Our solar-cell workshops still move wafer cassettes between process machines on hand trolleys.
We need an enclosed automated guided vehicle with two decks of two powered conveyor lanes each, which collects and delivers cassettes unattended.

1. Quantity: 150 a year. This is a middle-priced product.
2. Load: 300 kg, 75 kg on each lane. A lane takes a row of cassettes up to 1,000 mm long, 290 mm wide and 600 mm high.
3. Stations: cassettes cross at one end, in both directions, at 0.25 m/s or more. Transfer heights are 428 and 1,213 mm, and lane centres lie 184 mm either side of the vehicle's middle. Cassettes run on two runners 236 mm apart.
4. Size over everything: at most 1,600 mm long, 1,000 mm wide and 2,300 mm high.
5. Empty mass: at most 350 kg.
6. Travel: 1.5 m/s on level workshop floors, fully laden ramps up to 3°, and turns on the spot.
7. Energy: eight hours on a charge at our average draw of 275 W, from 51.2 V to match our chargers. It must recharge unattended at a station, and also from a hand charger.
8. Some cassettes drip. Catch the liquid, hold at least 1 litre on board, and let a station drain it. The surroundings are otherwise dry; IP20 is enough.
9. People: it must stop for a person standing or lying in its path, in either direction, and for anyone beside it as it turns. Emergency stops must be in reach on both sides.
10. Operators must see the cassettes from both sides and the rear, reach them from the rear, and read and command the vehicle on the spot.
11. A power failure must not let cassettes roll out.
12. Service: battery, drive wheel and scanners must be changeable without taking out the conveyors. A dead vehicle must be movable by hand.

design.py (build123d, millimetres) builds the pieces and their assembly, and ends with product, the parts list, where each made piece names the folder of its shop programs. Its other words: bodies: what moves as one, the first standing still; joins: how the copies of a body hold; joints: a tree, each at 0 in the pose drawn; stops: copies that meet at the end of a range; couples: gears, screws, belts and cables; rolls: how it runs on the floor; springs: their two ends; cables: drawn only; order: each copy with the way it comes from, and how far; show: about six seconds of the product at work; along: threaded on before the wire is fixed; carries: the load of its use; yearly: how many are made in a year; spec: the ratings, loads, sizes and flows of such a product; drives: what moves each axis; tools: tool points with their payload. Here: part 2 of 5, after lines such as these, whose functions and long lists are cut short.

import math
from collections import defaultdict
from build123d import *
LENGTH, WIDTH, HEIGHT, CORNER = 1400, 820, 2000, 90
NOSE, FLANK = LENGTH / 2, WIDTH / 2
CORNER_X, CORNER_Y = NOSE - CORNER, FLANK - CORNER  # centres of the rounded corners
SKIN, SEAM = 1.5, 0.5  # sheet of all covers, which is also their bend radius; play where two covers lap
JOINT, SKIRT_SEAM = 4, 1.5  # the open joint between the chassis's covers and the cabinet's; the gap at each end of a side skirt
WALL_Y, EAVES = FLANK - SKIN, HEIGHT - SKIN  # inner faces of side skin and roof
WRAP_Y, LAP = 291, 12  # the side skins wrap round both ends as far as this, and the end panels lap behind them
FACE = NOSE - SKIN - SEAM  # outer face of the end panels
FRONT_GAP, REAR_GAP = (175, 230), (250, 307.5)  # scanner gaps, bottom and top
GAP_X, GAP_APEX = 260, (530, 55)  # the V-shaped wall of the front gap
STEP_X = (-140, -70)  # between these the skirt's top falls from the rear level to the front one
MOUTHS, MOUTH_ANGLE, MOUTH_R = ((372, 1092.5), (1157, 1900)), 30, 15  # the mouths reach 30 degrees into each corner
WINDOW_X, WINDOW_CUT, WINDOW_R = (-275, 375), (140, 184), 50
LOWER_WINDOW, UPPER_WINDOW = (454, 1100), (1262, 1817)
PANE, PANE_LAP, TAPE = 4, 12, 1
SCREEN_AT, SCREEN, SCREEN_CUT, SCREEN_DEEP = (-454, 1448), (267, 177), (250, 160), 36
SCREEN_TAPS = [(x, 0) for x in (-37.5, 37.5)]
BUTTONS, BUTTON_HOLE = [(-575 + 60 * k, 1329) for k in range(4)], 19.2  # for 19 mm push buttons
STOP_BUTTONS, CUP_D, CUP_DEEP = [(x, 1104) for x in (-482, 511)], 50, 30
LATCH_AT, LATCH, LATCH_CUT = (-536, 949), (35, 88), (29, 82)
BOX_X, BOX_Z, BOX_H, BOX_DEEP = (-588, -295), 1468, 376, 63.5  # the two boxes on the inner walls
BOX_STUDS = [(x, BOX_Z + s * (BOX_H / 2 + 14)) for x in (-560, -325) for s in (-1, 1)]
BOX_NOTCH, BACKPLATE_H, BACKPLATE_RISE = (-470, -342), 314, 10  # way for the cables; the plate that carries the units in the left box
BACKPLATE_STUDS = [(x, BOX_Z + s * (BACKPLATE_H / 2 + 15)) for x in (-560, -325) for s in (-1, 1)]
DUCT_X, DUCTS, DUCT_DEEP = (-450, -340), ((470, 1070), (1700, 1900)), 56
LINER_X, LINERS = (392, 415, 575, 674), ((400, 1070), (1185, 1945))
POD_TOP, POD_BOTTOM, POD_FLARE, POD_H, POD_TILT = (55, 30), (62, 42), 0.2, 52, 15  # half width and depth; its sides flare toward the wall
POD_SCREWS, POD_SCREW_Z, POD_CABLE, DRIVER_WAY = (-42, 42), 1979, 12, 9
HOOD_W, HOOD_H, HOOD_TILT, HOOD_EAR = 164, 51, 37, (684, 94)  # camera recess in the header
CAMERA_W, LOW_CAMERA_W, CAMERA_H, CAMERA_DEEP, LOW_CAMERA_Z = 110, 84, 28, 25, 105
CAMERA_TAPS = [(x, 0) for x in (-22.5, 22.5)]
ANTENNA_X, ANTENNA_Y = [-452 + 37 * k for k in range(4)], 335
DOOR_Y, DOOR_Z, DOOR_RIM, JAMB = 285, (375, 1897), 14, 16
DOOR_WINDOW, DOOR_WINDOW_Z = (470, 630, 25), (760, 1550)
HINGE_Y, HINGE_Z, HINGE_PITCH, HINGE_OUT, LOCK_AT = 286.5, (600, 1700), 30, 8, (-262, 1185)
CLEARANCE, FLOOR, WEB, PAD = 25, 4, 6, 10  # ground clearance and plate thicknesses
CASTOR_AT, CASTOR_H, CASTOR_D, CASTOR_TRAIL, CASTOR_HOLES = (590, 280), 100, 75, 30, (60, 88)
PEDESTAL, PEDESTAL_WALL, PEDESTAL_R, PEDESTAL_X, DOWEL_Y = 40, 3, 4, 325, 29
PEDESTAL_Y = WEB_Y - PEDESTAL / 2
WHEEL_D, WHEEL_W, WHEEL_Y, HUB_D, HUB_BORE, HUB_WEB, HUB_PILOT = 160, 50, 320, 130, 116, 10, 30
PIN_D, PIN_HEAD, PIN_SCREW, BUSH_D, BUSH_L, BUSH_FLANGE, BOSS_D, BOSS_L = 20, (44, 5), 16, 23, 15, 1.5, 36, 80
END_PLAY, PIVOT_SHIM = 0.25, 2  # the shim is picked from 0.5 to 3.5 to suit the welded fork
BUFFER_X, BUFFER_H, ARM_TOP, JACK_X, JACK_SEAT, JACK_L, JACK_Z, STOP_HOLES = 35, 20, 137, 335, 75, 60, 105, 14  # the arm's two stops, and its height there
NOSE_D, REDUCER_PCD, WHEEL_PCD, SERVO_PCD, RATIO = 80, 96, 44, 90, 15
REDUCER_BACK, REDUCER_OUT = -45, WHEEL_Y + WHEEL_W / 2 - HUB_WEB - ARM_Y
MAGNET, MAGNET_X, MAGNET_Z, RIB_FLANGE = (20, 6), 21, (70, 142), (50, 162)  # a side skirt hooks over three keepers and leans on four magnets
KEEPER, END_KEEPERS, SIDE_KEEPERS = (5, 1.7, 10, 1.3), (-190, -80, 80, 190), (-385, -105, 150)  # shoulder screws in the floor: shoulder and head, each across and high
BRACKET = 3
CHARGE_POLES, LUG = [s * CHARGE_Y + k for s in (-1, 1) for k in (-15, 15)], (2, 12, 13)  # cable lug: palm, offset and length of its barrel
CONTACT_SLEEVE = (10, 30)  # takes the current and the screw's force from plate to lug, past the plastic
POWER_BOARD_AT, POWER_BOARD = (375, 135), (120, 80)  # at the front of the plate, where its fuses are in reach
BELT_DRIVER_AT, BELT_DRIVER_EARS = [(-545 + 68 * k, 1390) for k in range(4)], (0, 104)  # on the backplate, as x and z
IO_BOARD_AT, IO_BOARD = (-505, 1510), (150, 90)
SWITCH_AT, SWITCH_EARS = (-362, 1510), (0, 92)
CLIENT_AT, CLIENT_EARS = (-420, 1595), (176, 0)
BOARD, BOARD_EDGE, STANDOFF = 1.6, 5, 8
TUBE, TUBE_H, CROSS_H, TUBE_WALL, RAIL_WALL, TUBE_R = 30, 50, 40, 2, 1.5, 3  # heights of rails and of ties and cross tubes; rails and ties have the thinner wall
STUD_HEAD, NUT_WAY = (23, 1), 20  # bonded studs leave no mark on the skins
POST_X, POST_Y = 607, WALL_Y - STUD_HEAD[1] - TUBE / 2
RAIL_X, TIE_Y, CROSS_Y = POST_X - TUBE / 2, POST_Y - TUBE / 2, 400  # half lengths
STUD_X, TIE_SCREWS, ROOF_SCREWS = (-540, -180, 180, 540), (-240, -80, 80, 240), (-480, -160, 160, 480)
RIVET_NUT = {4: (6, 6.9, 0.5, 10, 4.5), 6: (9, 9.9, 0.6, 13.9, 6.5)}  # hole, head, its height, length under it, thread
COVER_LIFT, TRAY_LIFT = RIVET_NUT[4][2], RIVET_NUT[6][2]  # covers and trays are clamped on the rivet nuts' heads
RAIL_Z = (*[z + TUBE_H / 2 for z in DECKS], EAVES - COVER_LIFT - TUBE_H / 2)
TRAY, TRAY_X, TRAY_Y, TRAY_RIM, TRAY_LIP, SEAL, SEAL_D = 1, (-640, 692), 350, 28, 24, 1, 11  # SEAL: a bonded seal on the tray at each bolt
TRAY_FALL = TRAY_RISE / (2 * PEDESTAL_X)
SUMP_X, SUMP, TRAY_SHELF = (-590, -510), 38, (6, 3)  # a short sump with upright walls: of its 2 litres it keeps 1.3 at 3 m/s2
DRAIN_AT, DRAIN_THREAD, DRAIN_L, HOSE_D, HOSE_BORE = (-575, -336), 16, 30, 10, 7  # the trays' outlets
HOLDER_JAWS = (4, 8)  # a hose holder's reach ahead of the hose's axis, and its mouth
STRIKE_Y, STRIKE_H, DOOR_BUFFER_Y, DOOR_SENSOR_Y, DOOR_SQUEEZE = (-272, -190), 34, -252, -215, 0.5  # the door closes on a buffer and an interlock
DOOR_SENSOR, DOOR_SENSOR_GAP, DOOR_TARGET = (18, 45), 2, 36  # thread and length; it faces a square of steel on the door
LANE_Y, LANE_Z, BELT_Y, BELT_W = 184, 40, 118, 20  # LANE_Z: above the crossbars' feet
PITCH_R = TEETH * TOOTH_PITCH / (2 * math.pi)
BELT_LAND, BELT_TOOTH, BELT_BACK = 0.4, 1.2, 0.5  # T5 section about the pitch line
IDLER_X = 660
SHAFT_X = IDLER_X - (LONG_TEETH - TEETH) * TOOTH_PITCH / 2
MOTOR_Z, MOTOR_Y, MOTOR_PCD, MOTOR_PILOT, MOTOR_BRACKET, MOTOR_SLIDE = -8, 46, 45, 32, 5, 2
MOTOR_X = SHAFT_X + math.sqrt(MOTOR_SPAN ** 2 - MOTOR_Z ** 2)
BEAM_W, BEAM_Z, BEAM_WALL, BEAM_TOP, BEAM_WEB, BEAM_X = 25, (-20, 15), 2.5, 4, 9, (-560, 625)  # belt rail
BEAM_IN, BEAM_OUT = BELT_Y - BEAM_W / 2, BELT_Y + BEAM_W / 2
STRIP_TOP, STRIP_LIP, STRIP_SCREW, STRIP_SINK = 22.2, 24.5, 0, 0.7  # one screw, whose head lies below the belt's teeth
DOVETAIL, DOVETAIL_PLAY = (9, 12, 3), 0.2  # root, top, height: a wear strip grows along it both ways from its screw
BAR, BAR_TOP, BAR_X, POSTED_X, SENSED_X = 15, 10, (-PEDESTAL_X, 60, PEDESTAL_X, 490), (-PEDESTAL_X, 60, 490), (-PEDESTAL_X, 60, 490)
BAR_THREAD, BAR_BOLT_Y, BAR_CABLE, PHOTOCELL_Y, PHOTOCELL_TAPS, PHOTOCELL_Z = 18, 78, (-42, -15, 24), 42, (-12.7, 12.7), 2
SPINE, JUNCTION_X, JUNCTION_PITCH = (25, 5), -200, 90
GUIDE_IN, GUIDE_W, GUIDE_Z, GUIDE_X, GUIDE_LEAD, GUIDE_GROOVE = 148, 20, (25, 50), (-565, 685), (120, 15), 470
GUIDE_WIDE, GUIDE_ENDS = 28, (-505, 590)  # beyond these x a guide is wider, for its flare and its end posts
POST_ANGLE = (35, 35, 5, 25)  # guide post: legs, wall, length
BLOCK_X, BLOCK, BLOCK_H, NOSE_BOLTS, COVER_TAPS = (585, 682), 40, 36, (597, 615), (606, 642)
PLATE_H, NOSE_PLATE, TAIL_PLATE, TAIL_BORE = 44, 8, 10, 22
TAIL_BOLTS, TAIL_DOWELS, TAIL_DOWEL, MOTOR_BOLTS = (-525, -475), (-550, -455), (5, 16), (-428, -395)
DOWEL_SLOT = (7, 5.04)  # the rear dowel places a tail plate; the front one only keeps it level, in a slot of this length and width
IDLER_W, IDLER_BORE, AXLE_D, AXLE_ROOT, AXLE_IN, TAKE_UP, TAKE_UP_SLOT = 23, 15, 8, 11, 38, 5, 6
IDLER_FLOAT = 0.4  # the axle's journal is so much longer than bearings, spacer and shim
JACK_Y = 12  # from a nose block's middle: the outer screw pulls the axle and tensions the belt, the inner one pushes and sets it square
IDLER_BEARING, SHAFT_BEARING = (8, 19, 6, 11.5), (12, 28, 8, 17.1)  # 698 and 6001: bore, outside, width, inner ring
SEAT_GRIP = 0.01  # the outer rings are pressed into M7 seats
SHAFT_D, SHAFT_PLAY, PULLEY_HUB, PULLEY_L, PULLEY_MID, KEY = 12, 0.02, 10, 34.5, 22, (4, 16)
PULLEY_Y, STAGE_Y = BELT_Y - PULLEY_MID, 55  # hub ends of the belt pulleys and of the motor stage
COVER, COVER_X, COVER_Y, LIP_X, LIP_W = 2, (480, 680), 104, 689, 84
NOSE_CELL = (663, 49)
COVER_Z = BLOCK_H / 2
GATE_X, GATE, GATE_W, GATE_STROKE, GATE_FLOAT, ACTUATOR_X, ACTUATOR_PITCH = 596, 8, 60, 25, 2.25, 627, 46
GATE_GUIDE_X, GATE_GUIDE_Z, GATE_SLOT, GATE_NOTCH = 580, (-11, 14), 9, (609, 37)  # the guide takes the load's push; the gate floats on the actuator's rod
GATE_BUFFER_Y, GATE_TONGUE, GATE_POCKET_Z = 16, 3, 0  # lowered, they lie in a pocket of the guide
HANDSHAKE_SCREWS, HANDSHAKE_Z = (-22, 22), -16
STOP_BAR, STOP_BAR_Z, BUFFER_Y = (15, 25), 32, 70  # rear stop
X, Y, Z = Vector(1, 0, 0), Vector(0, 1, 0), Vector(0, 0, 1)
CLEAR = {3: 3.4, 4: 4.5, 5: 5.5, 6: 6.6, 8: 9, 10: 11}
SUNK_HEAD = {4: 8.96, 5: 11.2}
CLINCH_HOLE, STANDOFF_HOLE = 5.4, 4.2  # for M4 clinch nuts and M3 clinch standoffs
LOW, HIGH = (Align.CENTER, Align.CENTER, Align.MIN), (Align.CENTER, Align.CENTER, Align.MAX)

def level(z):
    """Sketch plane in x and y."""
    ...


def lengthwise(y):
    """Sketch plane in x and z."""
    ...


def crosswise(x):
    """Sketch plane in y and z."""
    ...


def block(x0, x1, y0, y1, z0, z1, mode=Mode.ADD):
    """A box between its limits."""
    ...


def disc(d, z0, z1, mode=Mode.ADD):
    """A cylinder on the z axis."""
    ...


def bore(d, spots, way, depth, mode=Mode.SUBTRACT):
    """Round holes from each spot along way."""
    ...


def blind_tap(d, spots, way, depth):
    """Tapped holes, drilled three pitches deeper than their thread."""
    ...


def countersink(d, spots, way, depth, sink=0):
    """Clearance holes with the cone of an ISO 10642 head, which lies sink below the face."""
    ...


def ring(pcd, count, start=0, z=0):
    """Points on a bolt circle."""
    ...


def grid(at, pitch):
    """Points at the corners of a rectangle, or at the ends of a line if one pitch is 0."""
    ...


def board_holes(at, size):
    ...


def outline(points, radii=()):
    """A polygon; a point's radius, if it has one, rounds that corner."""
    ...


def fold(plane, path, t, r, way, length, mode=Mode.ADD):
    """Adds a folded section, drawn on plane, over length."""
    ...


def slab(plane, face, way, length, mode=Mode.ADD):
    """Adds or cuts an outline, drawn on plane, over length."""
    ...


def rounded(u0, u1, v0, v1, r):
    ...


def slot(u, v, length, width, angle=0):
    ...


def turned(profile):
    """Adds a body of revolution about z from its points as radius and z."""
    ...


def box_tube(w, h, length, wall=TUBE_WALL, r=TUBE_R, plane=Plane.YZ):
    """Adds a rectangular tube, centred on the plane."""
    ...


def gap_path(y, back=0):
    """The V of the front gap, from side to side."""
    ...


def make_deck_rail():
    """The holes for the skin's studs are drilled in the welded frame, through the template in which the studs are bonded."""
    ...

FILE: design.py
def make_roof_rail():
    z = POD_SCREW_Z - RAIL_Z[2]
    with BuildPart() as rail:
        add(make_deck_rail())
        bore(CLEAR[10], [(x, -TUBE / 2, z) for x in POD_SCREWS], Y, TUBE)  # clear of the pod's screws and grommet
        bore(NUT_WAY, [(0, -TUBE / 2, z)], Y, TUBE)
        bore(RIVET_NUT[4][0], [(x, 0, TUBE_H / 2) for x in ROOF_SCREWS], -Z, 2 * TUBE_WALL)
    return rail.part


def make_tie():
    with BuildPart() as tie:
        box_tube(TUBE, CROSS_H, 2 * TIE_Y, RAIL_WALL)
        bore(RIVET_NUT[4][0], [(x, 0, CROSS_H / 2) for x in TIE_SCREWS], -Z, 2 * TUBE_WALL)
    return tie.part


STRIKE_X, STRIKE_Z = SKIN - NOSE + BUFFER_H - DOOR_SQUEEZE, MOUTHS[0][1] + SKIN + COVER_LIFT + CROSS_H / 2


def make_door_strike():
    (y0, y1), tie = STRIKE_Y, -POST_X - TUBE / 2
    with BuildPart() as strike:
        fold(level(-STRIKE_H / 2), [(tie, y1), (STRIKE_X, y1), (STRIKE_X, y0), (tie, y0)], BRACKET, BRACKET, Z, STRIKE_H)
        bore(CLEAR[6], [(STRIKE_X, DOOR_BUFFER_Y, 0)], X, BRACKET)
        bore(DOOR_SENSOR[0] + 0.4, [(STRIKE_X, DOOR_SENSOR_Y, 0)], X, BRACKET)
    return strike.part


def make_door_target():
    with BuildPart() as target:
        with BuildSketch():
            RectangleRounded(DOOR_TARGET, DOOR_TARGET, 4)
        extrude(amount=SKIN)
    return target.part


def make_hose_holder():
    """An open clip on the rear post, drawn about the hose; it ends behind the travel of the lane's rear buffers."""
    x, y, (reach, mouth) = -POST_X - DRAIN_AT[0], -TIE_Y - DRAIN_AT[1], HOLDER_JAWS
    with BuildPart() as holder:
        slab(level(0), outline([(x - 11, y), (x + 11, y), (reach, -12), (reach, 10), (-8, 10), (x - 11, y + 15)], [0, 0, 6, 3, 6, 6]), Z, BRACKET)
        disc(HOSE_D + 0.4, 0, BRACKET, Mode.SUBTRACT)
        block(0, reach, -mouth / 2, mouth / 2, 0, BRACKET, Mode.SUBTRACT)
    return holder.part


DOWEL_HOLE, BOLT_WAY = 8.3, 18  # for the dowels, and to let the pedestal bolts in
LANE_BOLTS = [s * LANE_Y + k * BAR_BOLT_Y for s in (-1, 1) for k in (-1, 1)]


def make_upper_cross_tube():
    with BuildPart() as tube:
        box_tube(TUBE, CROSS_H, 2 * CROSS_Y)
        bore(RIVET_NUT[6][0], [(x, 0, CROSS_H / 2) for x in LANE_BOLTS], -Z, 2 * TUBE_WALL)
    return tube.part


def make_lower_cross_tube():
    with BuildPart() as tube:
        add(make_upper_cross_tube())
        bore(BOLT_WAY, [(s * PEDESTAL_Y, 0, CROSS_H / 2) for s in (-1, 1)], -Z, 2 * TUBE_WALL)
        bore(CLEAR[10], [(s * PEDESTAL_Y, 0, -CROSS_H / 2) for s in (-1, 1)], Z, 2 * TUBE_WALL)
        bore(DOWEL_HOLE, [(s * (PEDESTAL_Y + DOWEL_Y), 0, -CROSS_H / 2) for s in (-1, 1)], Z, 2 * TUBE_WALL)
    return tube.part


def tray_floor(x):
    """The height of a tray's underside, which falls all the way from the mouth to the sump."""
    return (x + PEDESTAL_X) * TRAY_FALL


def tray_section():
    (x0, x1), (a, b) = TRAY_X, SUMP_X
    return [(x0, TRAY_RIM), (x0, TRAY_SHELF[0]), (a, TRAY_SHELF[1]), (a, -SUMP), (b, -SUMP), (b, tray_floor(b)), (x1, tray_floor(x1)), (x1, TRAY_LIP)]


def make_drip_tray():
    y = TRAY_Y - TRAY
    with BuildPart() as tray:
        fold(lengthwise(-y), tray_section(), TRAY, TRAY, Y, 2 * y)
        bore(CLEAR[6], [(x, v, tray_floor(x)) for x in (-PEDESTAL_X, PEDESTAL_X) for v in LANE_BOLTS], Z - X * TRAY_FALL, TRAY)
        bore(DRAIN_THREAD + 0.4, [(*DRAIN_AT, -SUMP)], Z, TRAY)
    return tray.part


def make_tray_side():
    """Welded along the tray's edge, watertight."""
    with BuildPart() as side:
        slab(lengthwise(-TRAY / 2), outline(tray_section() + [(TRAY_X[1] - 100, TRAY_LIP), (TRAY_X[1] - 140, TRAY_RIM)]), Y, TRAY)
    return side.part


# ---------------------------------------------------------------- cabinet covers
def side_window(upper, grow=0):
    """A side window as x and z, grown all round: one corner is cut, the next one rounded."""
    (x0, x1), (z0, z1), (dx, dz) = WINDOW_X, UPPER_WINDOW if upper else LOWER_WINDOW, WINDOW_CUT
    if upper:
        shape = outline([(x0, z0), (x1, z0), (x1, z1), (x0 + dx, z1), (x0, z1 - dz)], [2, 2, WINDOW_R, 2, 2])
    else:
        shape = outline([(x1, z1), (x0, z1), (x0, z0), (x1 - dx, z0), (x1, z0 + dz)], [2, 2, WINDOW_R, 2, 2])
    with BuildSketch() as window:
        add(shape)
        if grow:
            offset(amount=grow)
    return window.sketch


def door_window(grow=0):
    w, h, r = DOOR_WINDOW
    return rounded(-w / 2 - grow, w / 2 + grow, -h / 2 - grow, h / 2 + grow, r + grow)


def pane(face):
    with BuildPart() as glass:
        slab(level(-PANE / 2), face, Z, PANE)
    return glass.part


def make_upper_pane():
    return pane(side_window(True, PANE_LAP))


def make_lower_pane():
    return pane(side_window(False, PANE_LAP))


def make_door_pane():
    return pane(door_window(PANE_LAP - 2))


def side_skin():
    """The left skin with what both sides have."""
    low, high, jamb = FRONT_GAP[0] + JOINT, REAR_GAP[0] + JOINT, WRAP_Y - 2 * SKIN
    edge = Vector(math.cos(math.radians(MOUTH_ANGLE)), math.sin(math.radians(MOUTH_ANGLE)))
    mouth = Plane(Vector(CORNER_X, CORNER_Y) + edge * (CORNER - 10), x_dir=edge.cross(Z), z_dir=-edge)
    with BuildPart() as skin:
        fold(level(low), [(NOSE, WRAP_Y), (NOSE, FLANK), (-NOSE, FLANK), (-NOSE, jamb), (JAMB - NOSE, jamb)], SKIN, [CORNER - SKIN, CORNER - SKIN, SKIN], Z, EAVES - low)
        for z0, z1 in ((low, DOOR_Z[0]), (DOOR_Z[1], EAVES)):  # the jamb is as high as the door
            block(-NOSE, JAMB - NOSE, jamb, WRAP_Y, z0, z1, Mode.SUBTRACT)
        block(GAP_X, NOSE, 0, FLANK, low, FRONT_GAP[1], Mode.SUBTRACT)
        slab(lengthwise(0), outline([(STEP_X[1] + JOINT / 2, low), (STEP_X[0] + JOINT / 2, high), (-CORNER_X, high), (-CORNER_X, REAR_GAP[1]), (-NOSE, REAR_GAP[1]), (-NOSE, low)]), Y, FLANK, Mode.SUBTRACT)
        for z0, z1 in MOUTHS:
            slab(mouth, outline([(0, z0), (25, z0), (25, z1), (0, z1)], [MOUTH_R, 0, 0, MOUTH_R]), edge, 20, Mode.SUBTRACT)
            block(NOSE - 20, NOSE, 0, CORNER_Y + 25, z0, z1, Mode.SUBTRACT)
        for upper in (False, True):
            slab(lengthwise(WALL_Y), side_window(upper), Y, SKIN, Mode.SUBTRACT)
        bore(CUP_D + 0.2, [(x, WALL_Y, z) for x, z in STOP_BUTTONS], Y, SKIN)
        bore(CLEAR[4], [(x, WALL_Y, POD_SCREW_Z) for x in POD_SCREWS], Y, SKIN)
        bore(NUT_WAY, [(0, WALL_Y, POD_SCREW_Z)], Y, SKIN)  # clear of the pod's grommet
    return skin.part


def hinge_screws(side):
    return [(HINGE_Y + side * HINGE_PITCH / 2, z + k * HINGE_PITCH / 2) for z in HINGE_Z for k in (-1, 1)]


def make_left_skin():
    with BuildPart() as skin:
        add(side_skin())
        bore(CLEAR[5], [(-NOSE, y, z) for y, z in hinge_screws(1)], X, SKIN)
    return skin.part


def make_right_skin():
    with BuildPart() as skin:
        add(mirror(side_skin(), Plane.XZ, Mode.PRIVATE))
        with BuildSketch(lengthwise(-FLANK)):
            for at, (w, h) in ((SCREEN_AT, SCREEN_CUT), (LATCH_AT, LATCH_CUT)):
                with Locations(at):
                    RectangleRounded(w, h, 1)
            with Locations(*BUTTONS):
                Circle(BUTTON_HOLE / 2)
        extrude(amount=SKIN, dir=Y, mode=Mode.SUBTRACT)
    return skin.part


def make_roof():
    with BuildPart() as roof:
        with BuildSketch(level(EAVES)):
            RectangleRounded(LENGTH, WIDTH, CORNER)
            with Locations(*ROOF_HOLES):
                Circle(CLEAR[4] / 2, mode=Mode.SUBTRACT)
            with Locations(*[(x, s * ANTENNA_Y) for x in ANTENNA_X for s in (-1, 1)]):
                Circle(5.1, mode=Mode.SUBTRACT)
        extrude(amount=SKIN)
    return roof.part


ROOF_HOLES = [(x, s * POST_Y) for x in ROOF_SCREWS for s in (-1, 1)] + [(s * POST_X, y) for y in TIE_SCREWS for s in (-1, 1)]
FASCIA_Y, SILL_INSET = WRAP_Y + LAP, NOSE - FACE + 2 * SKIN


def fascia(path, z):
    """A panel that laps behind both side skins, drawn for the front end; its flange at z is screwed to a tie."""
    with BuildPart() as panel:
        fold(lengthwise(-FASCIA_Y), path, SKIN, SKIN, Y, 2 * FASCIA_Y)
        bore(CLEAR[4], [(POST_X, y, z) for y in TIE_SCREWS], Z, SKIN)
    return panel.part


def make_rear_header():
    return fascia([(NOSE - 28, MOUTHS[1][1]), (FACE, MOUTHS[1][1]), (FACE, EAVES), (RAIL_X, EAVES)], EAVES - SKIN)


def make_front_header():
    z = MOUTHS[1][1]
    with BuildPart() as header:
        add(make_rear_header())
        block(NOSE - 30, NOSE, -HOOD_W / 2, HOOD_W / 2, z, z + HOOD_H, Mode.SUBTRACT)
        bore(CLEAR[4], [(HOOD_EAR[0], s * HOOD_EAR[1], z) for s in (-1, 1)], Z, SKIN)
    return header.part


def make_middle_fascia():
    z = MOUTHS[0][1]
    return fascia([(RAIL_X, z), (FACE, z), (FACE, MOUTHS[1][0])], z)


def sill(z, back):
    """The panel under the lower mouth, with the ceiling of a scanner gap, which ends at the outline back."""
    inset = SILL_INSET
    with BuildPart() as panel:
        add(fascia([(RAIL_X, z), (FACE, z), (FACE, MOUTHS[0][0])], z))
        slab(level(z), outline([(NOSE - inset, inset - FLANK), (NOSE - inset, FLANK - inset), *back[::-1]], [CORNER - inset] * 2 + [0] * len(back)), Z, SKIN)
        bore(CLEAR[4], [(POST_X, y, z) for y in TIE_SCREWS], Z, SKIN)
    return panel.part


def make_front_sill():
    return sill(FRONT_GAP[1], gap_path(FLANK - SILL_INSET, 4))


def make_rear_sill():
    return sill(REAR_GAP[1], [(RAIL_X, s * (FLANK - SILL_INSET)) for s in (-1, 1)])


def make_door():
    (z0, z1), edge = DOOR_Z, 2 * SKIN
    with BuildPart() as door:
        fold(level(z0 + edge), [(DOOR_RIM - NOSE, DOOR_Y), (-NOSE, DOOR_Y), (-NOSE, -DOOR_Y), (DOOR_RIM - NOSE, -DOOR_Y)], SKIN, SKIN, Z, z1 - z0 - 2 * edge)
        fold(lengthwise(edge - DOOR_Y), [(DOOR_RIM - NOSE, z1), (-NOSE, z1), (-NOSE, z0), (DOOR_RIM - NOSE, z0)], SKIN, SKIN, Y, 2 * (DOOR_Y - edge))
        with BuildSketch(crosswise(-NOSE)):
            with Locations(*[(0, z) for z in DOOR_WINDOW_Z]):
                add(door_window())
            with Locations(*hinge_screws(-1)):
                Circle(CLEAR[5] / 2)
        extrude(amount=SKIN, mode=Mode.SUBTRACT)
        with BuildSketch(crosswise(-NOSE)):  # cut-out of a 19 mm cam lock
            with Locations(LOCK_AT):
                Circle(19.2 / 2)
                Rectangle(20, 16.2, mode=Mode.INTERSECT)
        extrude(amount=SKIN, mode=Mode.SUBTRACT)
    return door.part


def liner(z0, z1):
    """Closes the hollow round a front post; drawn for the left side about half its height."""
    a, b, c, d = LINER_X
    with BuildPart() as sheet:
        fold(level((z0 - z1) / 2), [(d, TIE_Y), (c, TIE_Y), (b, WALL_Y), (a, WALL_Y)], SKIN, SKIN, Z, z1 - z0)
    return sheet.part


def make_lower_liner():
    return liner(*LINERS[0])


def make_upper_liner():
    return liner(*LINERS[1])


def cable_duct(z0, z1):
    (x0, x1), length = DUCT_X, z1 - z0
    with BuildPart() as duct:
        fold(level(-length / 2), [(x1 + 16, WALL_Y), (x1 - SKIN, WALL_Y), (x1 - SKIN, WALL_Y - DUCT_DEEP + SKIN), (x0 + SKIN, WALL_Y - DUCT_DEEP + SKIN), (x0 + SKIN, WALL_Y), (x0 - 16, WALL_Y)], SKIN, SKIN, Z, length)
    return duct.part


def make_lower_duct():
    return cable_duct(*DUCTS[0])


def make_upper_duct():
    return cable_duct(*DUCTS[1])


BOX_Y, BACKPLATE_Y = WALL_Y - BOX_DEEP, WALL_Y - STUD_HEAD[1] - BACKPLATE_RISE - SKIN  # their faces toward the lanes
BOX_UNITS = [p for at in BELT_DRIVER_AT for p in grid(at, BELT_DRIVER_EARS)] + grid(SWITCH_AT, SWITCH_EARS) + grid(CLIENT_AT, CLIENT_EARS)


def wall_box():
    """A cover that goes on over the finished wiring; drawn for the left side about half its height."""
    (x0, x1), h, edge, foot = BOX_X, BOX_H / 2, 2 * SKIN, WALL_Y - STUD_HEAD[1]
    with BuildPart() as box:
        fold(crosswise(x0 + edge), [(foot, -h - 26), (foot, SKIN - h), (BOX_Y + SKIN, SKIN - h), (BOX_Y + SKIN, h - SKIN), (foot, h - SKIN), (foot, h + 26)], SKIN, SKIN, X, x1 - x0 - 2 * edge)
        fold(level(edge - h), [(x0, BOX_Y + 24), (x0, BOX_Y), (x1, BOX_Y), (x1, foot)], SKIN, SKIN, Z, BOX_H - 2 * edge)
        for s in (-1, 1):
            slab(crosswise(x1), slot(BOX_Y + 31, s * 87, 126, 30, 90), -X, SKIN, Mode.SUBTRACT)
            slab(level(s * (h - 2 * SKIN)), rounded(*BOX_NOTCH, BOX_Y + 10, FLANK + 10, 8), Z * s, 30, Mode.SUBTRACT)
        bore(8, [(x, foot, z - BOX_Z) for x, z in BOX_STUDS], -Y, SKIN)
    return box.part


def make_screen_box():
    return wall_box()


def make_control_box():
    return wall_box()


def make_backplate():
    """Drawn about half its height."""
    (x0, x1), h, foot, back = BOX_X, BACKPLATE_H / 2, WALL_Y - STUD_HEAD[1], BACKPLATE_Y + SKIN
    with BuildPart() as plate:
        fold(crosswise(x0 + 4), [(foot, -h - 26), (foot, SKIN - h), (back, SKIN - h), (back, h - SKIN), (foot, h - SKIN), (foot, h + 26)], SKIN, SKIN, X, x1 - x0 - 8)
        bore(8, [(x, foot, z - BOX_Z) for x, z in BACKPLATE_STUDS], -Y, SKIN)
        bore(CLINCH_HOLE, [(x, BACKPLATE_Y, z - BOX_Z) for x, z in BOX_UNITS], Y, SKIN)
        bore(STANDOFF_HOLE, [(x, BACKPLATE_Y, z - BOX_Z) for x, z in board_holes(IO_BOARD_AT, IO_BOARD)], Y, SKIN)
    return plate.part


def make_screen_clamp():
    """z points out of the wall, from its outer face."""
    y, back = SCREEN_CUT[1] / 2 + 4, -SCREEN_DEEP
    with BuildPart() as clamp:
        fold(crosswise(-60), [(-y - SKIN, -SKIN), (-y - SKIN, back - SKIN), (y + SKIN, back - SKIN), (y + SKIN, -SKIN)], SKIN, SKIN, X, 120)
        bore(CLEAR[4], [(x, v, back) for x, v in SCREEN_TAPS], -Z, SKIN)
    return clamp.part


CUP_RIM, CUP_WALL, STOP_HOLE = (54, 1), 2, 22.3


def make_stop_cup():
    r, floor = CUP_D / 2, -CUP_DEEP - CUP_WALL
    with BuildPart() as cup:
        turned([(r - CUP_WALL, CUP_RIM[1]), (CUP_RIM[0] / 2, CUP_RIM[1]), (CUP_RIM[0] / 2, 0), (r, 0), (r, floor + 0.5), (r - 0.5, floor), (STOP_HOLE / 2, floor), (STOP_HOLE / 2, -CUP_DEEP), (r - CUP_WALL, -CUP_DEEP)])
    return cup.part


# A camera lies in its own frame with its back on z = 0 and looks along z.
POD_CAMERA = Location(Plane((0, 17.5, 19), x_dir=X, z_dir=(0, math.sin(math.radians(POD_TILT)), -math.cos(math.radians(POD_TILT)))))
HOOD_FACE = Plane((FACE - 2 - HOOD_H / 2 * math.tan(math.radians(HOOD_TILT)), 0, MOUTHS[1][1] + HOOD_H / 2), x_dir=Y, z_dir=(math.cos(math.radians(HOOD_TILT)), 0, -math.sin(math.radians(HOOD_TILT))))
HOOD_CAMERA = Location(HOOD_FACE) * Pos(0, 6, -CAMERA_DEEP)
INSERT_HOLE, CRADLE = 5, 3


def make_camera_pod():
    """y points out of the wall, z = 0 is the pod's lower edge."""
    corners = [Vector(s * half, deep, z) for s in (-1, 1) for (half, deep), z in ((POD_BOTTOM, 0), (POD_TOP, POD_H))]
    with BuildPart() as pod:
        block(-WIDTH, WIDTH, SEAM, WIDTH, 0, POD_H)
        for a, b, way in ((*corners[:2], Vector(POD_FLARE, 1)), (*corners[:2], X), (*corners[2:], Vector(POD_FLARE, -1))):
            normal = (b - a).cross(way)
            split(bisect_by=Plane(a, z_dir=normal * normal.dot(Y * 10 - a)))
        fillet([e for e in pod.edges() if e.center().Y > POD_TOP[1] and 1 < e.center().Z < POD_H - 1], 2 * SKIN)
        walls = Shell([f for f in pod.faces() if f.normal_at().Y > 0.1])
        add(Solid.thicken(walls, -SKIN), mode=Mode.REPLACE)
    return pod.part


def make_pod_bracket():
    """Its top closes the pod, its back is screwed to the wall, and its foot carries the camera."""
    (half, deep), z, slope, seat = POD_TOP, POD_SCREW_Z - HEIGHT + POD_H, math.tan(math.radians(POD_TILT)), POD_CAMERA.position
    edge, width = half - SKIN, 2 * half - 10
    with BuildPart() as bracket:
        fold(crosswise(-width / 2), [(deep - 5, POD_H), (0, POD_H), (0, seat.Z - slope * seat.Y), (deep + 3, seat.Z + slope * (deep + 3 - seat.Y))], SKIN, SKIN, X, width)
        top = [(edge + POD_FLARE * (deep - 4), 4), (edge + POD_FLARE * SKIN, deep - SKIN)]
        slab(level(POD_H), outline(top + [(-x, y) for x, y in top[::-1]], [0, 2, 2, 0]), -Z, SKIN)
        bore(CLINCH_HOLE, [(x, 0, z) for x in POD_SCREWS], Y, SKIN)
        bore(POD_CABLE, [(0, 0, z)], Y, SKIN)
        bore(DRIVER_WAY, [(x, seat.Y - slope * (POD_H - seat.Z), POD_H) for x, _ in CAMERA_TAPS], -Z, SKIN)
        with Locations(POD_CAMERA):
            Cylinder(7, SKIN, align=HIGH, mode=Mode.SUBTRACT)
            with Locations(*CAMERA_TAPS):
                Cylinder(CLEAR[4] / 2, SKIN, align=HIGH, mode=Mode.SUBTRACT)
    return bracket.part


def make_camera_hood():
    z0, half = MOUTHS[1][1], HOOD_W / 2 - 0.3
    z1, foot, wall = z0 + HOOD_H - 0.3, FACE - 2 - HOOD_H * math.tan(math.radians(HOOD_TILT)), 3
    with BuildPart() as hood:
        slab(lengthwise(-half), outline([(foot, z0), (FACE - 2, z0 + HOOD_H), (FACE - 2, z0 + HOOD_H + wall), (FACE - 4, z0 + HOOD_H + wall), (foot - 5, z0)]), Y, 2 * half)
        for s in (-1, 1):  # cheeks and ears
            block(foot - 5, FACE, s * half, s * (half - wall), z0, z1)
            block(HOOD_EAR[0] - 7, HOOD_EAR[0] + 7, s * half, s * (HOOD_EAR[1] + 7), z0 + SKIN, z0 + SKIN + 10)
        with Locations(HOOD_CAMERA * Pos(0, 0, -CRADLE)):
            Box(CAMERA_W + 1 + 2 * CRADLE, CAMERA_H + 1 + 2 * CRADLE, CAMERA_DEEP + CRADLE - 1, align=LOW)
        with Locations(HOOD_CAMERA):  # the camera's seat, its plug and its screws
            Box(CAMERA_W + 1, CAMERA_H + 0.8, 2 * CAMERA_DEEP, align=LOW, mode=Mode.SUBTRACT)
            Box(20, 16, CRADLE, align=HIGH, mode=Mode.SUBTRACT)
            with Locations(*CAMERA_TAPS):
                Cylinder(CLEAR[4] / 2, CRADLE, align=HIGH, mode=Mode.SUBTRACT)
        bore(INSERT_HOLE, [(HOOD_EAR[0], s * HOOD_EAR[1], z0 + SKIN) for s in (-1, 1)], Z, 10)
    return hood.part


# ---------------------------------------------------------------- lane
def chamfered(half, z0, z1, c=1):
    return [(s * y, z) for s in (1, -1) for y, z in [(half - c, z0), (half, z0 + c), (half, z1 - c), (half - c, z1)][::s]]


def dovetail(play=0):
    """The rib on a belt rail, from left to right."""
    root, top, high = DOVETAIL
    half = [(root / 2 + play, BEAM_Z[1]), (top / 2 + play, BEAM_Z[1] + high + play)]
    return half + [(-y, z) for y, z in half[::-1]]


# An extrusion with two chambers; the bolts pass through the web between them
BEAM_OUTLINE = chamfered(BEAM_W / 2, *BEAM_Z)
BEAM_SECTION = [BEAM_OUTLINE[:4] + dovetail() + BEAM_OUTLINE[4:], *[chamfered(BEAM_W / 2 - BEAM_WALL, *z) for z in ((BEAM_Z[0] + BEAM_WALL, -BEAM_WEB / 2), (BEAM_WEB / 2, BEAM_Z[1] - BEAM_TOP))]]

def make_belt_rail():
    (x0, x1), z1 = BEAM_X, BEAM_Z[1] + DOVETAIL[2]
    with BuildPart() as rail:
        slab(crosswise(x0), outline(BEAM_SECTION[0]), X, x1 - x0)
        for chamber in BEAM_SECTION[1:]:
            slab(crosswise(x0), outline(chamber), X, x1 - x0, Mode.SUBTRACT)
        for d, spots in ((CLEAR[6], BAR_X + NOSE_BOLTS + MOTOR_BOLTS), (6, TAIL_BOLTS), (TAIL_DOWEL[0], TAIL_DOWELS)):
            bore(d, [(x, -BEAM_W / 2, 0) for x in spots], Y, BEAM_W)
        bore(4, [(STRIP_SCREW, 0, z1)], -Z, DOVETAIL[2] + BEAM_TOP + 1)
    return rail.part


STRIP_SECTION = [(s * y, z) for s in (1, -1) for y, z in [(BEAM_W / 2, BEAM_Z[1]), (BEAM_W / 2, STRIP_LIP), (BELT_W / 2 + 0.5, STRIP_LIP), (BELT_W / 2 + 0.5, STRIP_TOP)][::s]] + dovetail(DOVETAIL_PLAY)[::-1]


def make_wear_strip():
    with BuildPart() as strip:
        slab(crosswise(BEAM_X[0]), outline(STRIP_SECTION), X, BEAM_X[1] - BEAM_X[0])
        countersink(4, [(STRIP_SCREW, 0, STRIP_TOP)], -Z, STRIP_TOP, STRIP_SINK)
    return strip.part


def make_crossbar():
    with BuildPart() as bar:
        block(-BAR / 2, BAR / 2, -BEAM_IN, BEAM_IN, -LANE_Z, BAR_TOP)
        for s in (-1, 1):
            blind_tap(6, [(0, s * BEAM_IN, 0)], -Y * s, BAR_THREAD)
        bore(CLEAR[6], [(0, s * BAR_BOLT_Y, BAR_TOP) for s in (-1, 1)], -Z, BAR_TOP + LANE_Z)
        blind_tap(5, [(0, 0, BAR_TOP)], -Z, 10)
        bore(3, [(BAR / 2, PHOTOCELL_Y + y, PHOTOCELL_Z) for y in PHOTOCELL_TAPS], -X, BAR)
        bore(BAR_CABLE[2], [(BAR / 2, *BAR_CABLE[:2])], -X, BAR)
    return bar.part


def make_spine():
    with BuildPart() as spine:
        block(BAR_X[0] - BAR / 2, BAR_X[-1] + BAR / 2, -SPINE[0] / 2, SPINE[0] / 2, BAR_TOP, BAR_TOP + SPINE[1])
        countersink(5, [(x, 0, BAR_TOP + SPINE[1]) for x in BAR_X], -Z, SPINE[1])
        bore(CLEAR[4], [(JUNCTION_X + s * JUNCTION_PITCH / 2, 0, BAR_TOP) for s in (-1, 1)], Z, SPINE[1])
    return spine.part


POST_REACH = GUIDE_IN + GUIDE_W / 2 - BEAM_OUT
POSTS = [(TAIL_BOLTS[0], BEAM_OUT + TAIL_PLATE), *[(x, BEAM_OUT) for x in POSTED_X], (NOSE_BOLTS[1], BEAM_OUT + NOSE_PLATE)]  # x, and the face that each is bolted to


def make_guide_post():
    """An angle; its corner lies on the x axis, its legs point outward and down."""
    w, h, wall, length = POST_ANGLE
    with BuildPart() as post:
        slab(crosswise(-length / 2), outline([(0, 0), (w, 0), (w, -wall), (wall, -wall), (wall, -h), (0, -h)]), X, length)
        bore(CLEAR[6], [(0, 0, -GUIDE_Z[0])], Y, wall)
        bore(5, [(0, POST_REACH, 0)], -Z, wall)
    return post.part


def guide_outline():
    (x0, x1), (lead, fall), (tail, nose) = GUIDE_X, GUIDE_LEAD, GUIDE_ENDS
    back = [(x1, GUIDE_WIDE), (nose, GUIDE_WIDE), (nose - 60, GUIDE_W), (tail + 40, GUIDE_W), (tail, GUIDE_WIDE), (x0, GUIDE_WIDE)]
    return outline([(x0, 0), (x1 - lead, 0), (x1, fall), *back], [2, 0, 5, 5, 30, 30, 30, 30, 2])


GROOVE = (6, 2)  # along a guide's inner face: height, depth


def make_side_guide():
    """Drawn for the left of a lane; y = 0 is its inner face, z = 0 half its height."""
    h = GUIDE_Z[1] - GUIDE_Z[0]
    with BuildPart() as guide:
        slab(level(-h / 2), guide_outline(), Z, h)
        slab(lengthwise(0), slot((GUIDE_X[0] - 20 + GUIDE_GROOVE) / 2, 0, GUIDE_GROOVE - GUIDE_X[0] + 20, GROOVE[0]), Y, GROOVE[1], Mode.SUBTRACT)
        bore(CLEAR[5], [(x, y + POST_REACH - GUIDE_IN, -h / 2) for x, y in POSTS], Z, h)
    return guide.part


AXLE_SLOT = AXLE_ROOT + 0.2


def make_nose_block():
    """Drawn for the left; it is tapped on top and below, and turned over for the right."""
    (x0, x1), w, h = BLOCK_X, BLOCK / 2, BLOCK_H / 2
    with BuildPart() as nose:
        block(x0, x1, -w, w, -h, h)
        slab(lengthwise(-w), slot(IDLER_X, 0, AXLE_SLOT + 2 * TAKE_UP, AXLE_SLOT), Y, BLOCK, Mode.SUBTRACT)
        bore(CLEAR[6], [(x, -w, 0) for x in NOSE_BOLTS], Y, BLOCK)
        bore(CLEAR[4], [(x1, JACK_Y, 0)], -X, x1 - IDLER_X)
        bore(4, [(x1, -JACK_Y, 0)], -X, x1 - IDLER_X)
        for s in (-1, 1):
            blind_tap(4, [(x, 0, s * h) for x in COVER_TAPS], -Z * s, 9)
    return nose.part


def make_nose_plate():
    with BuildPart() as plate:
        slab(lengthwise(-NOSE_PLATE / 2), outline([(BLOCK_X[0], -PLATE_H / 2), (BLOCK_X[1] + 3, -PLATE_H / 2), (BLOCK_X[1] + 3, PLATE_H / 2), (BLOCK_X[0], PLATE_H / 2)], [3, 8, 8, 3]), Y, NOSE_PLATE)
        slab(lengthwise(-NOSE_PLATE / 2), slot(IDLER_X, 0, TAKE_UP_SLOT + 2 * TAKE_UP, TAKE_UP_SLOT), Y, NOSE_PLATE, Mode.SUBTRACT)
        bore(CLEAR[6], [(x, -NOSE_PLATE / 2, 0) for x in NOSE_BOLTS], Y, NOSE_PLATE)
    return plate.part


def tail_outline():
    x0, x1, h = SHAFT_X - 24, TAIL_DOWELS[1] + 10, PLATE_H / 2
    return outline([(x0, -h), (x1, -h), (x1, h), (SHAFT_X + 25, h), (SHAFT_X + 15, STOP_BAR_Z), (x0, STOP_BAR_Z)], [8, 3, 3, 6, 3, 3])


def tail_plate(side):
    """y = 0 lies on the belt rail; the bearing's seat opens that way."""
    with BuildPart() as plate:
        slab(lengthwise(0), tail_outline(), Y * side, TAIL_PLATE)
        bore(SHAFT_BEARING[1] - SEAT_GRIP, [(SHAFT_X, 0, 0)], Y * side, SHAFT_BEARING[2])
        bore(TAIL_BORE, [(SHAFT_X, 0, 0)], Y * side, TAIL_PLATE)
        bore(CLEAR[6], [(x, 0, 0) for x in TAIL_BOLTS], Y * side, TAIL_PLATE)
        bore(TAIL_DOWEL[0], [(TAIL_DOWELS[0], 0, 0)], Y * side, TAIL_PLATE)
        slab(lengthwise(0), slot(TAIL_DOWELS[1], 0, *DOWEL_SLOT), Y * side, TAIL_PLATE, Mode.SUBTRACT)
        blind_tap(5, [(SHAFT_X, side * TAIL_PLATE / 2, STOP_BAR_Z)], -Z, 11.5)
    return plate.part


def make_left_tail_plate():
    return tail_plate(1)


def make_right_tail_plate():
    return tail_plate(-1)


def make_stop_bar():
    (w, h), y = STOP_BAR, BEAM_OUT + TAIL_PLATE
    with BuildPart() as bar:
        block(-w / 2, w / 2, -y - 3, y + 3, 0, h)
        bore(CLEAR[5], [(0, s * (y - TAIL_PLATE / 2), 0) for s in (-1, 1)], Z, h)
        bore(6, [(w / 2, s * BUFFER_Y, h / 2) for s in (-1, 1)], -X, w)
    return bar.part


IDLER_R, IDLER_FLANGE = PITCH_R - BELT_LAND - BELT_TOOTH, (50, 1.2)


def make_idler():
    w, (fd, ft), seat = IDLER_W / 2, IDLER_FLANGE, (IDLER_BEARING[1] - SEAT_GRIP) / 2
    half = [(IDLER_BORE / 2, w - IDLER_BEARING[2]), (seat, w - IDLER_BEARING[2]), (seat, w - 0.3), (seat + 0.3, w), (fd / 2, w), (fd / 2, w - ft), (IDLER_R, w - ft)]
    with BuildPart() as idler:
        turned(half + [(r, -z) for r, z in half[::-1]])
    return idler.part


def make_idler_axle():
    """z = 0 is the shoulder for the inner bearing; the jack screw lies along x."""
    r, root, tip = AXLE_D / 2, AXLE_ROOT / 2, IDLER_W + 1 + IDLER_FLOAT
    with BuildPart() as axle:
        turned([(0, -AXLE_IN), (root - 0.5, -AXLE_IN), (root, 0.5 - AXLE_IN), (root, 0), (r, 0), (r, tip - 0.3), (r - 0.3, tip), (0, tip)])
        blind_tap(5, [(0, 0, tip)], -Z, 10)
        bore(4, [(root, 0, JACK_Y - BLOCK / 2 - 1 + IDLER_FLOAT)], -X, AXLE_ROOT)
    return axle.part


SHAFT_Y = BEAM_OUT + SHAFT_BEARING[2]
SHAFT_KEYS = (-PULLEY_Y - KEY[1] / 2 - 1, STAGE_Y + KEY[1] / 2 + 1, PULLEY_Y + KEY[1] / 2 + 1)
KEY_DEPTH = 2.5  # DIN 6885, shaft 12


def make_cross_shaft():
    r = (SHAFT_D - SHAFT_PLAY) / 2
    with BuildPart() as shaft:
        turned([(0, -SHAFT_Y), (r - 0.5, -SHAFT_Y), (r, 0.5 - SHAFT_Y), (r, SHAFT_Y - 0.5), (r - 0.5, SHAFT_Y), (0, SHAFT_Y)])
        for z in SHAFT_KEYS:
            slab(crosswise(SHAFT_D / 2), slot(0, z, KEY[1], KEY[0], 90), -X, KEY_DEPTH, Mode.SUBTRACT)
    return shaft.part


def make_motor_bracket():
    t = MOTOR_BRACKET
    web, face = MOTOR_X + 40, MOTOR_Y + t
    with BuildPart() as bracket:
        fold(level(MOTOR_Z - 28), [(MOTOR_BOLTS[1] + 14, BEAM_IN), (web, BEAM_IN), (web, face), (MOTOR_X - 34, face)], t, t, Z, 56)
        bore(MOTOR_PILOT + 0.4, [(MOTOR_X, MOTOR_Y, MOTOR_Z)], Y, t)
        bore(CLEAR[4], [(MOTOR_X + u, MOTOR_Y, MOTOR_Z + v) for u, v, _ in ring(MOTOR_PCD, 4, 45)], Y, t)
        for x in MOTOR_BOLTS:  # slots tension the short belt
            slab(lengthwise(BEAM_IN), slot(x, 0, CLEAR[6] + 2 * MOTOR_SLIDE, CLEAR[6]), -Y, t, Mode.SUBTRACT)
    return bracket.part


COVER_SCREWS = [(x, s * (BEAM_IN - BLOCK / 2)) for x in COVER_TAPS for s in (-1, 1)]
ACTUATOR_SCREWS = grid((ACTUATOR_X, 0), (0, ACTUATOR_PITCH))
GATE_TOP, GATE_TIP, GATE_TAB = COVER_Z + 0.5 + GATE_TONGUE, ACTUATOR_X + 11, 13  # lowered, the gate lies in the cover's window
GATE_BUFFERS = [(GATE_X - GATE / 2, s * GATE_BUFFER_Y, GATE_TOP - 10) for s in (-1, 1)]


def make_nose_cover():
    top, (cell, tab) = COVER_Z + COVER, NOSE_CELL
    root = tab - 2 * COVER
    with BuildPart() as cover:
        slab(level(COVER_Z), rounded(*COVER_X, -COVER_Y, COVER_Y, 5), Z, COVER)
        block(cell - 20, COVER_X[1], root - 1, tab + 27, COVER_Z, top, Mode.SUBTRACT)
        fold(crosswise(cell - 17), [(tab, PHOTOCELL_Z - 6), (tab, top), (root - 5, top)], COVER, COVER, X, COVER_X[1] - cell + 17)
        bore(3, [(cell + u, tab, PHOTOCELL_Z) for u in PHOTOCELL_TAPS], -Y, COVER)
        fold(lengthwise(-LIP_W / 2), [(LIP_X, -PLATE_H / 2), (LIP_X, top), (COVER_X[1] - 10, top)], COVER, COVER, Y, LIP_W)
        slab(crosswise(LIP_X), rounded(-31, 31, -8, 9, 2), -X, COVER, Mode.SUBTRACT)
        bore(CLEAR[3], [(LIP_X, y, HANDSHAKE_Z) for y in HANDSHAKE_SCREWS], -X, COVER)
        with BuildSketch(level(COVER_Z)):
            add(rounded(GATE_X - GATE / 2 - BUFFER_H - 3, GATE_X + GATE / 2 + 3, -GATE_W / 2 - 2, GATE_W / 2 + 2, 2))
            add(rounded(GATE_X, GATE_TIP + 3, -GATE_TAB - 2, GATE_TAB + 2, 5))
            with Locations((BAR_X[-1] + BAR / 2 + 6, PHOTOCELL_Y)):
                RectangleRounded(14, 34, 3)
            with Locations(*[(565, s * 85) for s in (-1, 1)]):
                SlotOverall(40, 16)
            with Locations(*COVER_SCREWS, *ACTUATOR_SCREWS):
                Circle(CLEAR[4] / 2)
        extrude(amount=COVER, mode=Mode.SUBTRACT)
    return cover.part


def make_gate():
    with BuildPart() as gate:
        slab(crosswise(GATE_X - GATE / 2), rounded(-GATE_W / 2, GATE_W / 2, GATE_GUIDE_Z[0] - GATE_STROKE, GATE_TOP, 3), X, GATE)
        bore(6, GATE_BUFFERS, X, GATE)
    return gate.part


def make_gate_tongue():
    """Welded to the gate, it lies on the actuator's rod."""
    root = GATE_X + GATE / 2
    with BuildPart() as tongue:
        slab(level(GATE_TOP), outline([(root, -GATE_TAB), (GATE_TIP, -GATE_TAB), (GATE_TIP, GATE_TAB), (root, GATE_TAB)], [0, 4, 4, 0]), -Z, GATE_TONGUE)
        slab(level(GATE_TOP), slot(ACTUATOR_X, 0, CLEAR[5] + 2 * GATE_FLOAT, CLEAR[5]), -Z, GATE_TONGUE, Mode.SUBTRACT)
    return tongue.part


GATE_GUIDE_Y = BEAM_IN - BLOCK


def gate_notch():
    """Room for the actuator."""
    x, half = GATE_NOTCH
    return rounded(x, ACTUATOR_X + 8, -half, half, 6)


def gate_slot():
    return slot(GATE_X, 0, GATE_W + GATE_SLOT, GATE_SLOT, 90)


def gate_pocket():
    """Room for the buffers."""
    return rounded(GATE_GUIDE_X - 8, GATE_X + GATE / 2, -GATE_W / 2 + 2, GATE_W / 2 - 2, 6)


def make_gate_guide():
    """A bar between the two nose blocks; the nose bolts go into its ends."""
    z0, z1 = GATE_GUIDE_Z
    with BuildPart() as guide:
        block(GATE_GUIDE_X, BEAM_X[1], -GATE_GUIDE_Y, GATE_GUIDE_Y, z0, z1)
        slab(level(z0), gate_slot(), Z, z1 - z0, Mode.SUBTRACT)
        slab(level(z1), gate_pocket(), -Z, z1 - GATE_POCKET_Z, Mode.SUBTRACT)
        slab(level(z0), gate_notch(), Z, z1 - z0, Mode.SUBTRACT)
        for s in (-1, 1):
            blind_tap(6, [(x, s * GATE_GUIDE_Y, 0) for x in NOSE_BOLTS], -Y * s, 20)
    return guide.part


# ---------------------------------------------------------------- circuit boards, bare
def bare_board(size):
    with BuildPart() as board:
        with BuildSketch():
            Rectangle(*size)
            with Locations(*board_holes((0, 0), size)):
                Circle(1.6, mode=Mode.SUBTRACT)
        extrude(amount=BOARD)
    return board.part


def make_power_board():
    return bare_board(POWER_BOARD)


def make_io_board():
    return bare_board(IO_BOARD)


# ---------------------------------------------------------------- standard fasteners
CAP_HEAD = {3: (5.5, 2.5), 4: (7, 3), 5: (8.5, 4), 6: (10, 5), 8: (13, 6), 10: (16, 8)}  # ISO 4762: head, key
BUTTON_HEAD = {3: (5.7, 1.65, 2), 4: (7.6, 2.2, 2.5), 5: (9.5, 2.75, 3), 6: (10.5, 3.3, 4)}  # ISO 7380: head, height, key
FLANGE_NUT = {5: (8, 5, 11.8), 6: (10, 6, 14.2)}  # DIN 6923: across flats, height, flange


def hexagon(flats, z0, z1, mode=Mode.ADD):
    with BuildSketch(level(z0)) as face:
        RegularPolygon(flats / 2, 6, major_radius=False)
    extrude(face.sketch, amount=z1 - z0, mode=mode)


def shank(d, length):
    """The lower half of a screw's profile."""
    return [(d / 2, -length + d / 10), (0.4 * d, -length), (0, -length)]


def make_cap_screw(d, length):
    head, key = CAP_HEAD[d]
    with BuildPart() as screw:
        turned([(0, d), (head / 2 - d / 12, d), (head / 2, 0.9 * d), (head / 2, 0), (d / 2, 0), *shank(d, length)])
        hexagon(key, 0.45 * d, d, Mode.SUBTRACT)
    return screw.part


def make_button_screw(d, length):
    head, height, key = BUTTON_HEAD[d]
    with BuildPart() as screw:
        turned([(0, height), (0.62 * key, height), (0.45 * head, 0.4 * height), (head / 2, 0.15 * height), (head / 2, 0), (d / 2, 0), *shank(d, length)])
        hexagon(key, 0.3 * height, height, Mode.SUBTRACT)
    return screw.part


def make_countersunk_screw(d, length):
    with BuildPart() as screw:
        turned([(0, 0), (SUNK_HEAD[d] / 2, 0), (d / 2, (d - SUNK_HEAD[d]) / 2), *shank(d, length)])
        hexagon(BUTTON_HEAD[d][2], -0.4 * d, 0, Mode.SUBTRACT)
    return screw.part


def make_set_screw(d, length):
    with BuildPart() as screw:
        turned([(0, 0), (d / 2, 0), *shank(d, length)])
        hexagon(d / 2, -0.6 * d, 0, Mode.SUBTRACT)
    return screw.part


def make_flange_nut(d):
    flats, height, flange = FLANGE_NUT[d]
    with BuildPart() as nut:
        disc(flange, 0, 1.1)
        hexagon(flats, 0, height)
        disc(d, 0, height, Mode.SUBTRACT)
    return nut.part


def plain_nut(d, flats, height):
    with BuildPart() as nut:
        hexagon(flats, 0, height)
        disc(d, 0, height, Mode.SUBTRACT)
    return nut.part


def sleeve(bore_d, *steps):
    """A bored stack of diameters, each with its two z."""
    with BuildPart() as part:
        for d, z0, z1 in steps:
            disc(d, z0, z1)
        if bore_d:
            disc(bore_d, min(s[1] for s in steps), max(s[2] for s in steps), Mode.SUBTRACT)
    return part.part


def make_bonding_stud():
    return sleeve(0, (STUD_HEAD[0], 0, STUD_HEAD[1]), (6, 0, 12))


def make_grommet():
    return sleeve(6, (16, -1.5, 0), (POD_CABLE, 0, SKIN), (14, SKIN, SKIN + 1.5))


def make_rail_grommet():
    return sleeve(12, (25, -2, 0), (NUT_WAY, 0, TUBE), (NUT_WAY + 2, RAIL_WALL, RAIL_WALL + 2))


def make_rivet_nut(d):
    # Setting upsets the plain part of its shank into a bulge under the tube's wall; it is drawn as sold
    hole, head, height, length, threaded = RIVET_NUT[d]
    with BuildPart() as nut:
        add(sleeve(d, (head, 0, height), (hole, -length, 0)))
        disc(1.2 * d, threaded - length, height, Mode.SUBTRACT)
    return nut.part


def make_bonded_seal():
    """Steel ring and lip as one, as it is when tightened."""
    return sleeve(6.7, (SEAL_D, 0, SEAL))


def make_lane_spacer(length):
    return sleeve(6.4, (SEAL_D, 0, length))


def shoulder_screw(d, length, head, height, threaded):
    """A low-head screw with an M4 thread; z = 0 is its shoulder's seat."""
    top = length + height
    with BuildPart() as screw:
        add(sleeve(0, (head, length, top), (d, 0, length), (4, -threaded, 0)))
        hexagon(2.5, top - 2, top, Mode.SUBTRACT)
    return screw.part


def make_gate_screw():
    return shoulder_screw(5, GATE_TONGUE + 0.1, 9, 1.5, 7)


def make_skirt_keeper():
    return shoulder_screw(*KEEPER, FLOOR)


def make_cable_lug():
    palm, offset, length = LUG
    with BuildPart() as lug:
        slab(level(0), slot(0, offset / 2, offset + 10, 10, 90), Z, palm)
        bore(6.8, [(0, offset, 0)], Z, length, Mode.ADD)
        disc(5.3, 0, palm, Mode.SUBTRACT)
    return lug.part


def make_clinch_nut():
    return sleeve(4, (7.9, 0, 2), (CLINCH_HOLE, -0.9, 0))


def make_clinch_standoff(length):
    return sleeve(3, (STANDOFF_HOLE, 0, length))


def make_insert():
    return sleeve(4, (INSERT_HOLE, -8, 0))


def make_dowel(d, length):
    with BuildPart() as pin:
        turned([(0, 0), (0.4 * d, 0), (d / 2, d / 10), (d / 2, length - d / 10), (0.4 * d, length), (0, length)])
    return pin.part


def make_pivot_shim():
    return sleeve(PIN_D + 0.1, (28, 0, PIVOT_SHIM))


def make_contact_sleeve():
    return sleeve(5.3, (CONTACT_SLEEVE[0], 0, CONTACT_SLEEVE[1]))


def make_magnet():
    return sleeve(0, (MAGNET[0], 0, MAGNET[1]), (5, -10, 0))


def make_shim_ring():
    return sleeve(AXLE_D + 0.1, (AXLE_ROOT, 0, 1))


def make_idler_spacer():
    return sleeve(AXLE_D + 0.1, (AXLE_ROOT, 0, IDLER_W - 2 * IDLER_BEARING[2]))


def make_key():
    """x is the shaft's radius, z its axis."""
    with BuildPart() as key:
        slab(crosswise(SHAFT_D / 2 - KEY_DEPTH), slot(0, 0, KEY[1], KEY[0], 90), X, KEY[0])
    return key.part


def bearing_ring(size, inner):
    d, outside, width, shoulder = size
    return sleeve(d, (shoulder, 0, width)) if inner else sleeve(shoulder + 0.2, (outside, 0, width))


def make_idler_bearing_outer():
    return bearing_ring(IDLER_BEARING, False)


def make_idler_bearing_inner():
    return bearing_ring(IDLER_BEARING, True)


def make_shaft_bearing_outer():
    return bearing_ring(SHAFT_BEARING, False)


def make_shaft_bearing_inner():
    return bearing_ring(SHAFT_BEARING, True)


# ---------------------------------------------------------------- running gear, bought
CASTOR_PLATE, CASTOR_AXLE_Z = 5, CASTOR_D / 2 - CASTOR_H


def make_castor_plate():
    with BuildPart() as plate:
        with BuildSketch():
            RectangleRounded(CASTOR_HOLES[0] + 20, CASTOR_HOLES[1] + 20, 9)
            with Locations(*grid((0, 0), CASTOR_HOLES)):
                Circle(CLEAR[8] / 2, mode=Mode.SUBTRACT)
        extrude(amount=-CASTOR_PLATE)
        add(sleeve(0, (62, -11, -CASTOR_PLATE), (16, -18, -11), (24, -21, -18)))  # race and king pin
    return plate.part


def make_castor_fork():
    with BuildPart() as fork:
        disc(64, -23, -11.1)
        slab(lengthwise(-6), outline([(26, -22), (-30, -22), (-CASTOR_TRAIL - 16, CASTOR_AXLE_Z - 14), (12 - CASTOR_TRAIL, CASTOR_AXLE_Z - 14)], [0, 0, 10, 10]), Y, 12)
        add(sleeve(0, (16.2, -17.9, -11), (24.2, -21.1, -17.9)), mode=Mode.SUBTRACT)
        bore(12.2, [(-CASTOR_TRAIL, -6, CASTOR_AXLE_Z)], Y, 12)
    return fork.part


def make_castor_wheels():
    r = CASTOR_D / 2
    half = [(0, 33), (9, 33), (9, 30), (r - 10, 30), (r - 10, 33), (r - 2, 33), (r, 31), (r, 10), (r - 2, 8), (12, 8), (12, 6.2), (6, 6.2)]
    with BuildPart() as wheels:
        turned(half + [(u, -v) for u, v in half[::-1]])
    return wheels.part


def make_tyre():
    r, w = WHEEL_D / 2, WHEEL_W / 2
    with BuildPart() as tyre:
        revolve(Plane.XZ * outline([(HUB_D / 2 + 0.05, -w), (r, -w), (r, w), (HUB_D / 2 + 0.05, w)], [0, 4, 4, 0]), Axis.Z)
    return tyre.part


SERVO_SIDE, SERVO_PILOT, SERVO_SHAFT = 80, 70, 19  # 80 mm servo flange
SERVO_END, BRAKE_END, ENCODER_END = -150, -185, -210
SERVO_PLUG, ENCODER_PLUGS = (52, 0, -128), [(47, v, -197) for v in (-10, 10)]


def make_reducer_case():
    with BuildPart() as case:
        block(-SERVO_SIDE / 2, SERVO_SIDE / 2, -SERVO_SIDE / 2, SERVO_SIDE / 2, REDUCER_BACK, -8)
        disc(106, REDUCER_BACK, -8, Mode.INTERSECT)
        add(sleeve(0, (106, -8, 0), (NOSE_D - 0.04, 0, 52)))
        add(sleeve(0, (SERVO_PILOT, REDUCER_BACK, REDUCER_BACK + 3.5), (36.2, REDUCER_BACK, -4.9), (47.2, -20.1, -7.9), (16.2, -5, 12), (70, 12, 44), (56.2, 44, 52)), mode=Mode.SUBTRACT)
        bore(6, ring(REDUCER_PCD, 6, 30), -Z, 8)
        bore(6, ring(SERVO_PCD, 4, 45, REDUCER_BACK), Z, 14)
    return case.part


def make_reducer_output():
    with BuildPart() as flange:
        add(sleeve(0, (69.8, 12.1, 43.9), (56, 43.9, REDUCER_OUT), (HUB_PILOT - 0.04, REDUCER_OUT, REDUCER_OUT + 8)))
        disc(16.2, 12, 30.1, Mode.SUBTRACT)
        bore(6, ring(WHEEL_PCD, 6, 0, REDUCER_OUT), -Z, 14)
    return flange.part


def make_reducer_input():
    with BuildPart() as sun:
        add(sleeve(0, (36, REDUCER_BACK + 4, -5), (47, -20, -8), (16, -5, 30)))
        disc(SERVO_SHAFT, REDUCER_BACK, -10, Mode.SUBTRACT)
        block(0, 12.3, -3, 3, REDUCER_BACK, -10, Mode.SUBTRACT)
    return sun.part


def make_servo_housing():
    half, back = SERVO_SIDE / 2, REDUCER_BACK - 10
    with BuildPart() as housing:
        slab(level(SERVO_END), rounded(-half, half, -half, half, 8), Z, REDUCER_BACK - SERVO_END)
        bore(17, ring(SERVO_PCD + 4, 4, 45, SERVO_END), Z, back - SERVO_END)  # flutes for the four screws
        for u, v, _ in ring(SERVO_PCD + 4, 4, 45):
            block(u, 1.5 * u, v, 1.5 * v, SERVO_END, back, Mode.SUBTRACT)
        disc(SERVO_PILOT - 0.04, REDUCER_BACK, REDUCER_BACK + 3)
        bore(CLEAR[6], ring(SERVO_PCD, 4, 45, back), Z, 10)
        bore(20, [(half, 0, SERVO_PLUG[2])], X, SERVO_PLUG[0] - half, Mode.ADD)
        add(sleeve(0, (SERVO_SHAFT + 0.1, -62, REDUCER_BACK + 3), (70, -140, -62), (12.1, SERVO_END, -140)), mode=Mode.SUBTRACT)
    return housing.part


def make_servo_stator():
    return sleeve(45, (70, -140, -62))


def make_servo_rotor():
    with BuildPart() as rotor:
        add(sleeve(0, (SERVO_SHAFT, -62.1, -10), (44, -139.9, -62.1), (12, ENCODER_END + 8, -139.9)))
        slab(crosswise(0), slot(0, -25, 25, 6, 90), X, 12)  # 6 x 6 key
    return rotor.part


def make_servo_brake():
    return sleeve(12.1, (74, BRAKE_END, SERVO_END))


def make_servo_encoder():
    with BuildPart() as encoder:
        disc(70, ENCODER_END, BRAKE_END)
        bore(16, ENCODER_PLUGS, -X, 20, Mode.ADD)
        disc(12.1, ENCODER_END + 6, BRAKE_END, Mode.SUBTRACT)
    return encoder.part
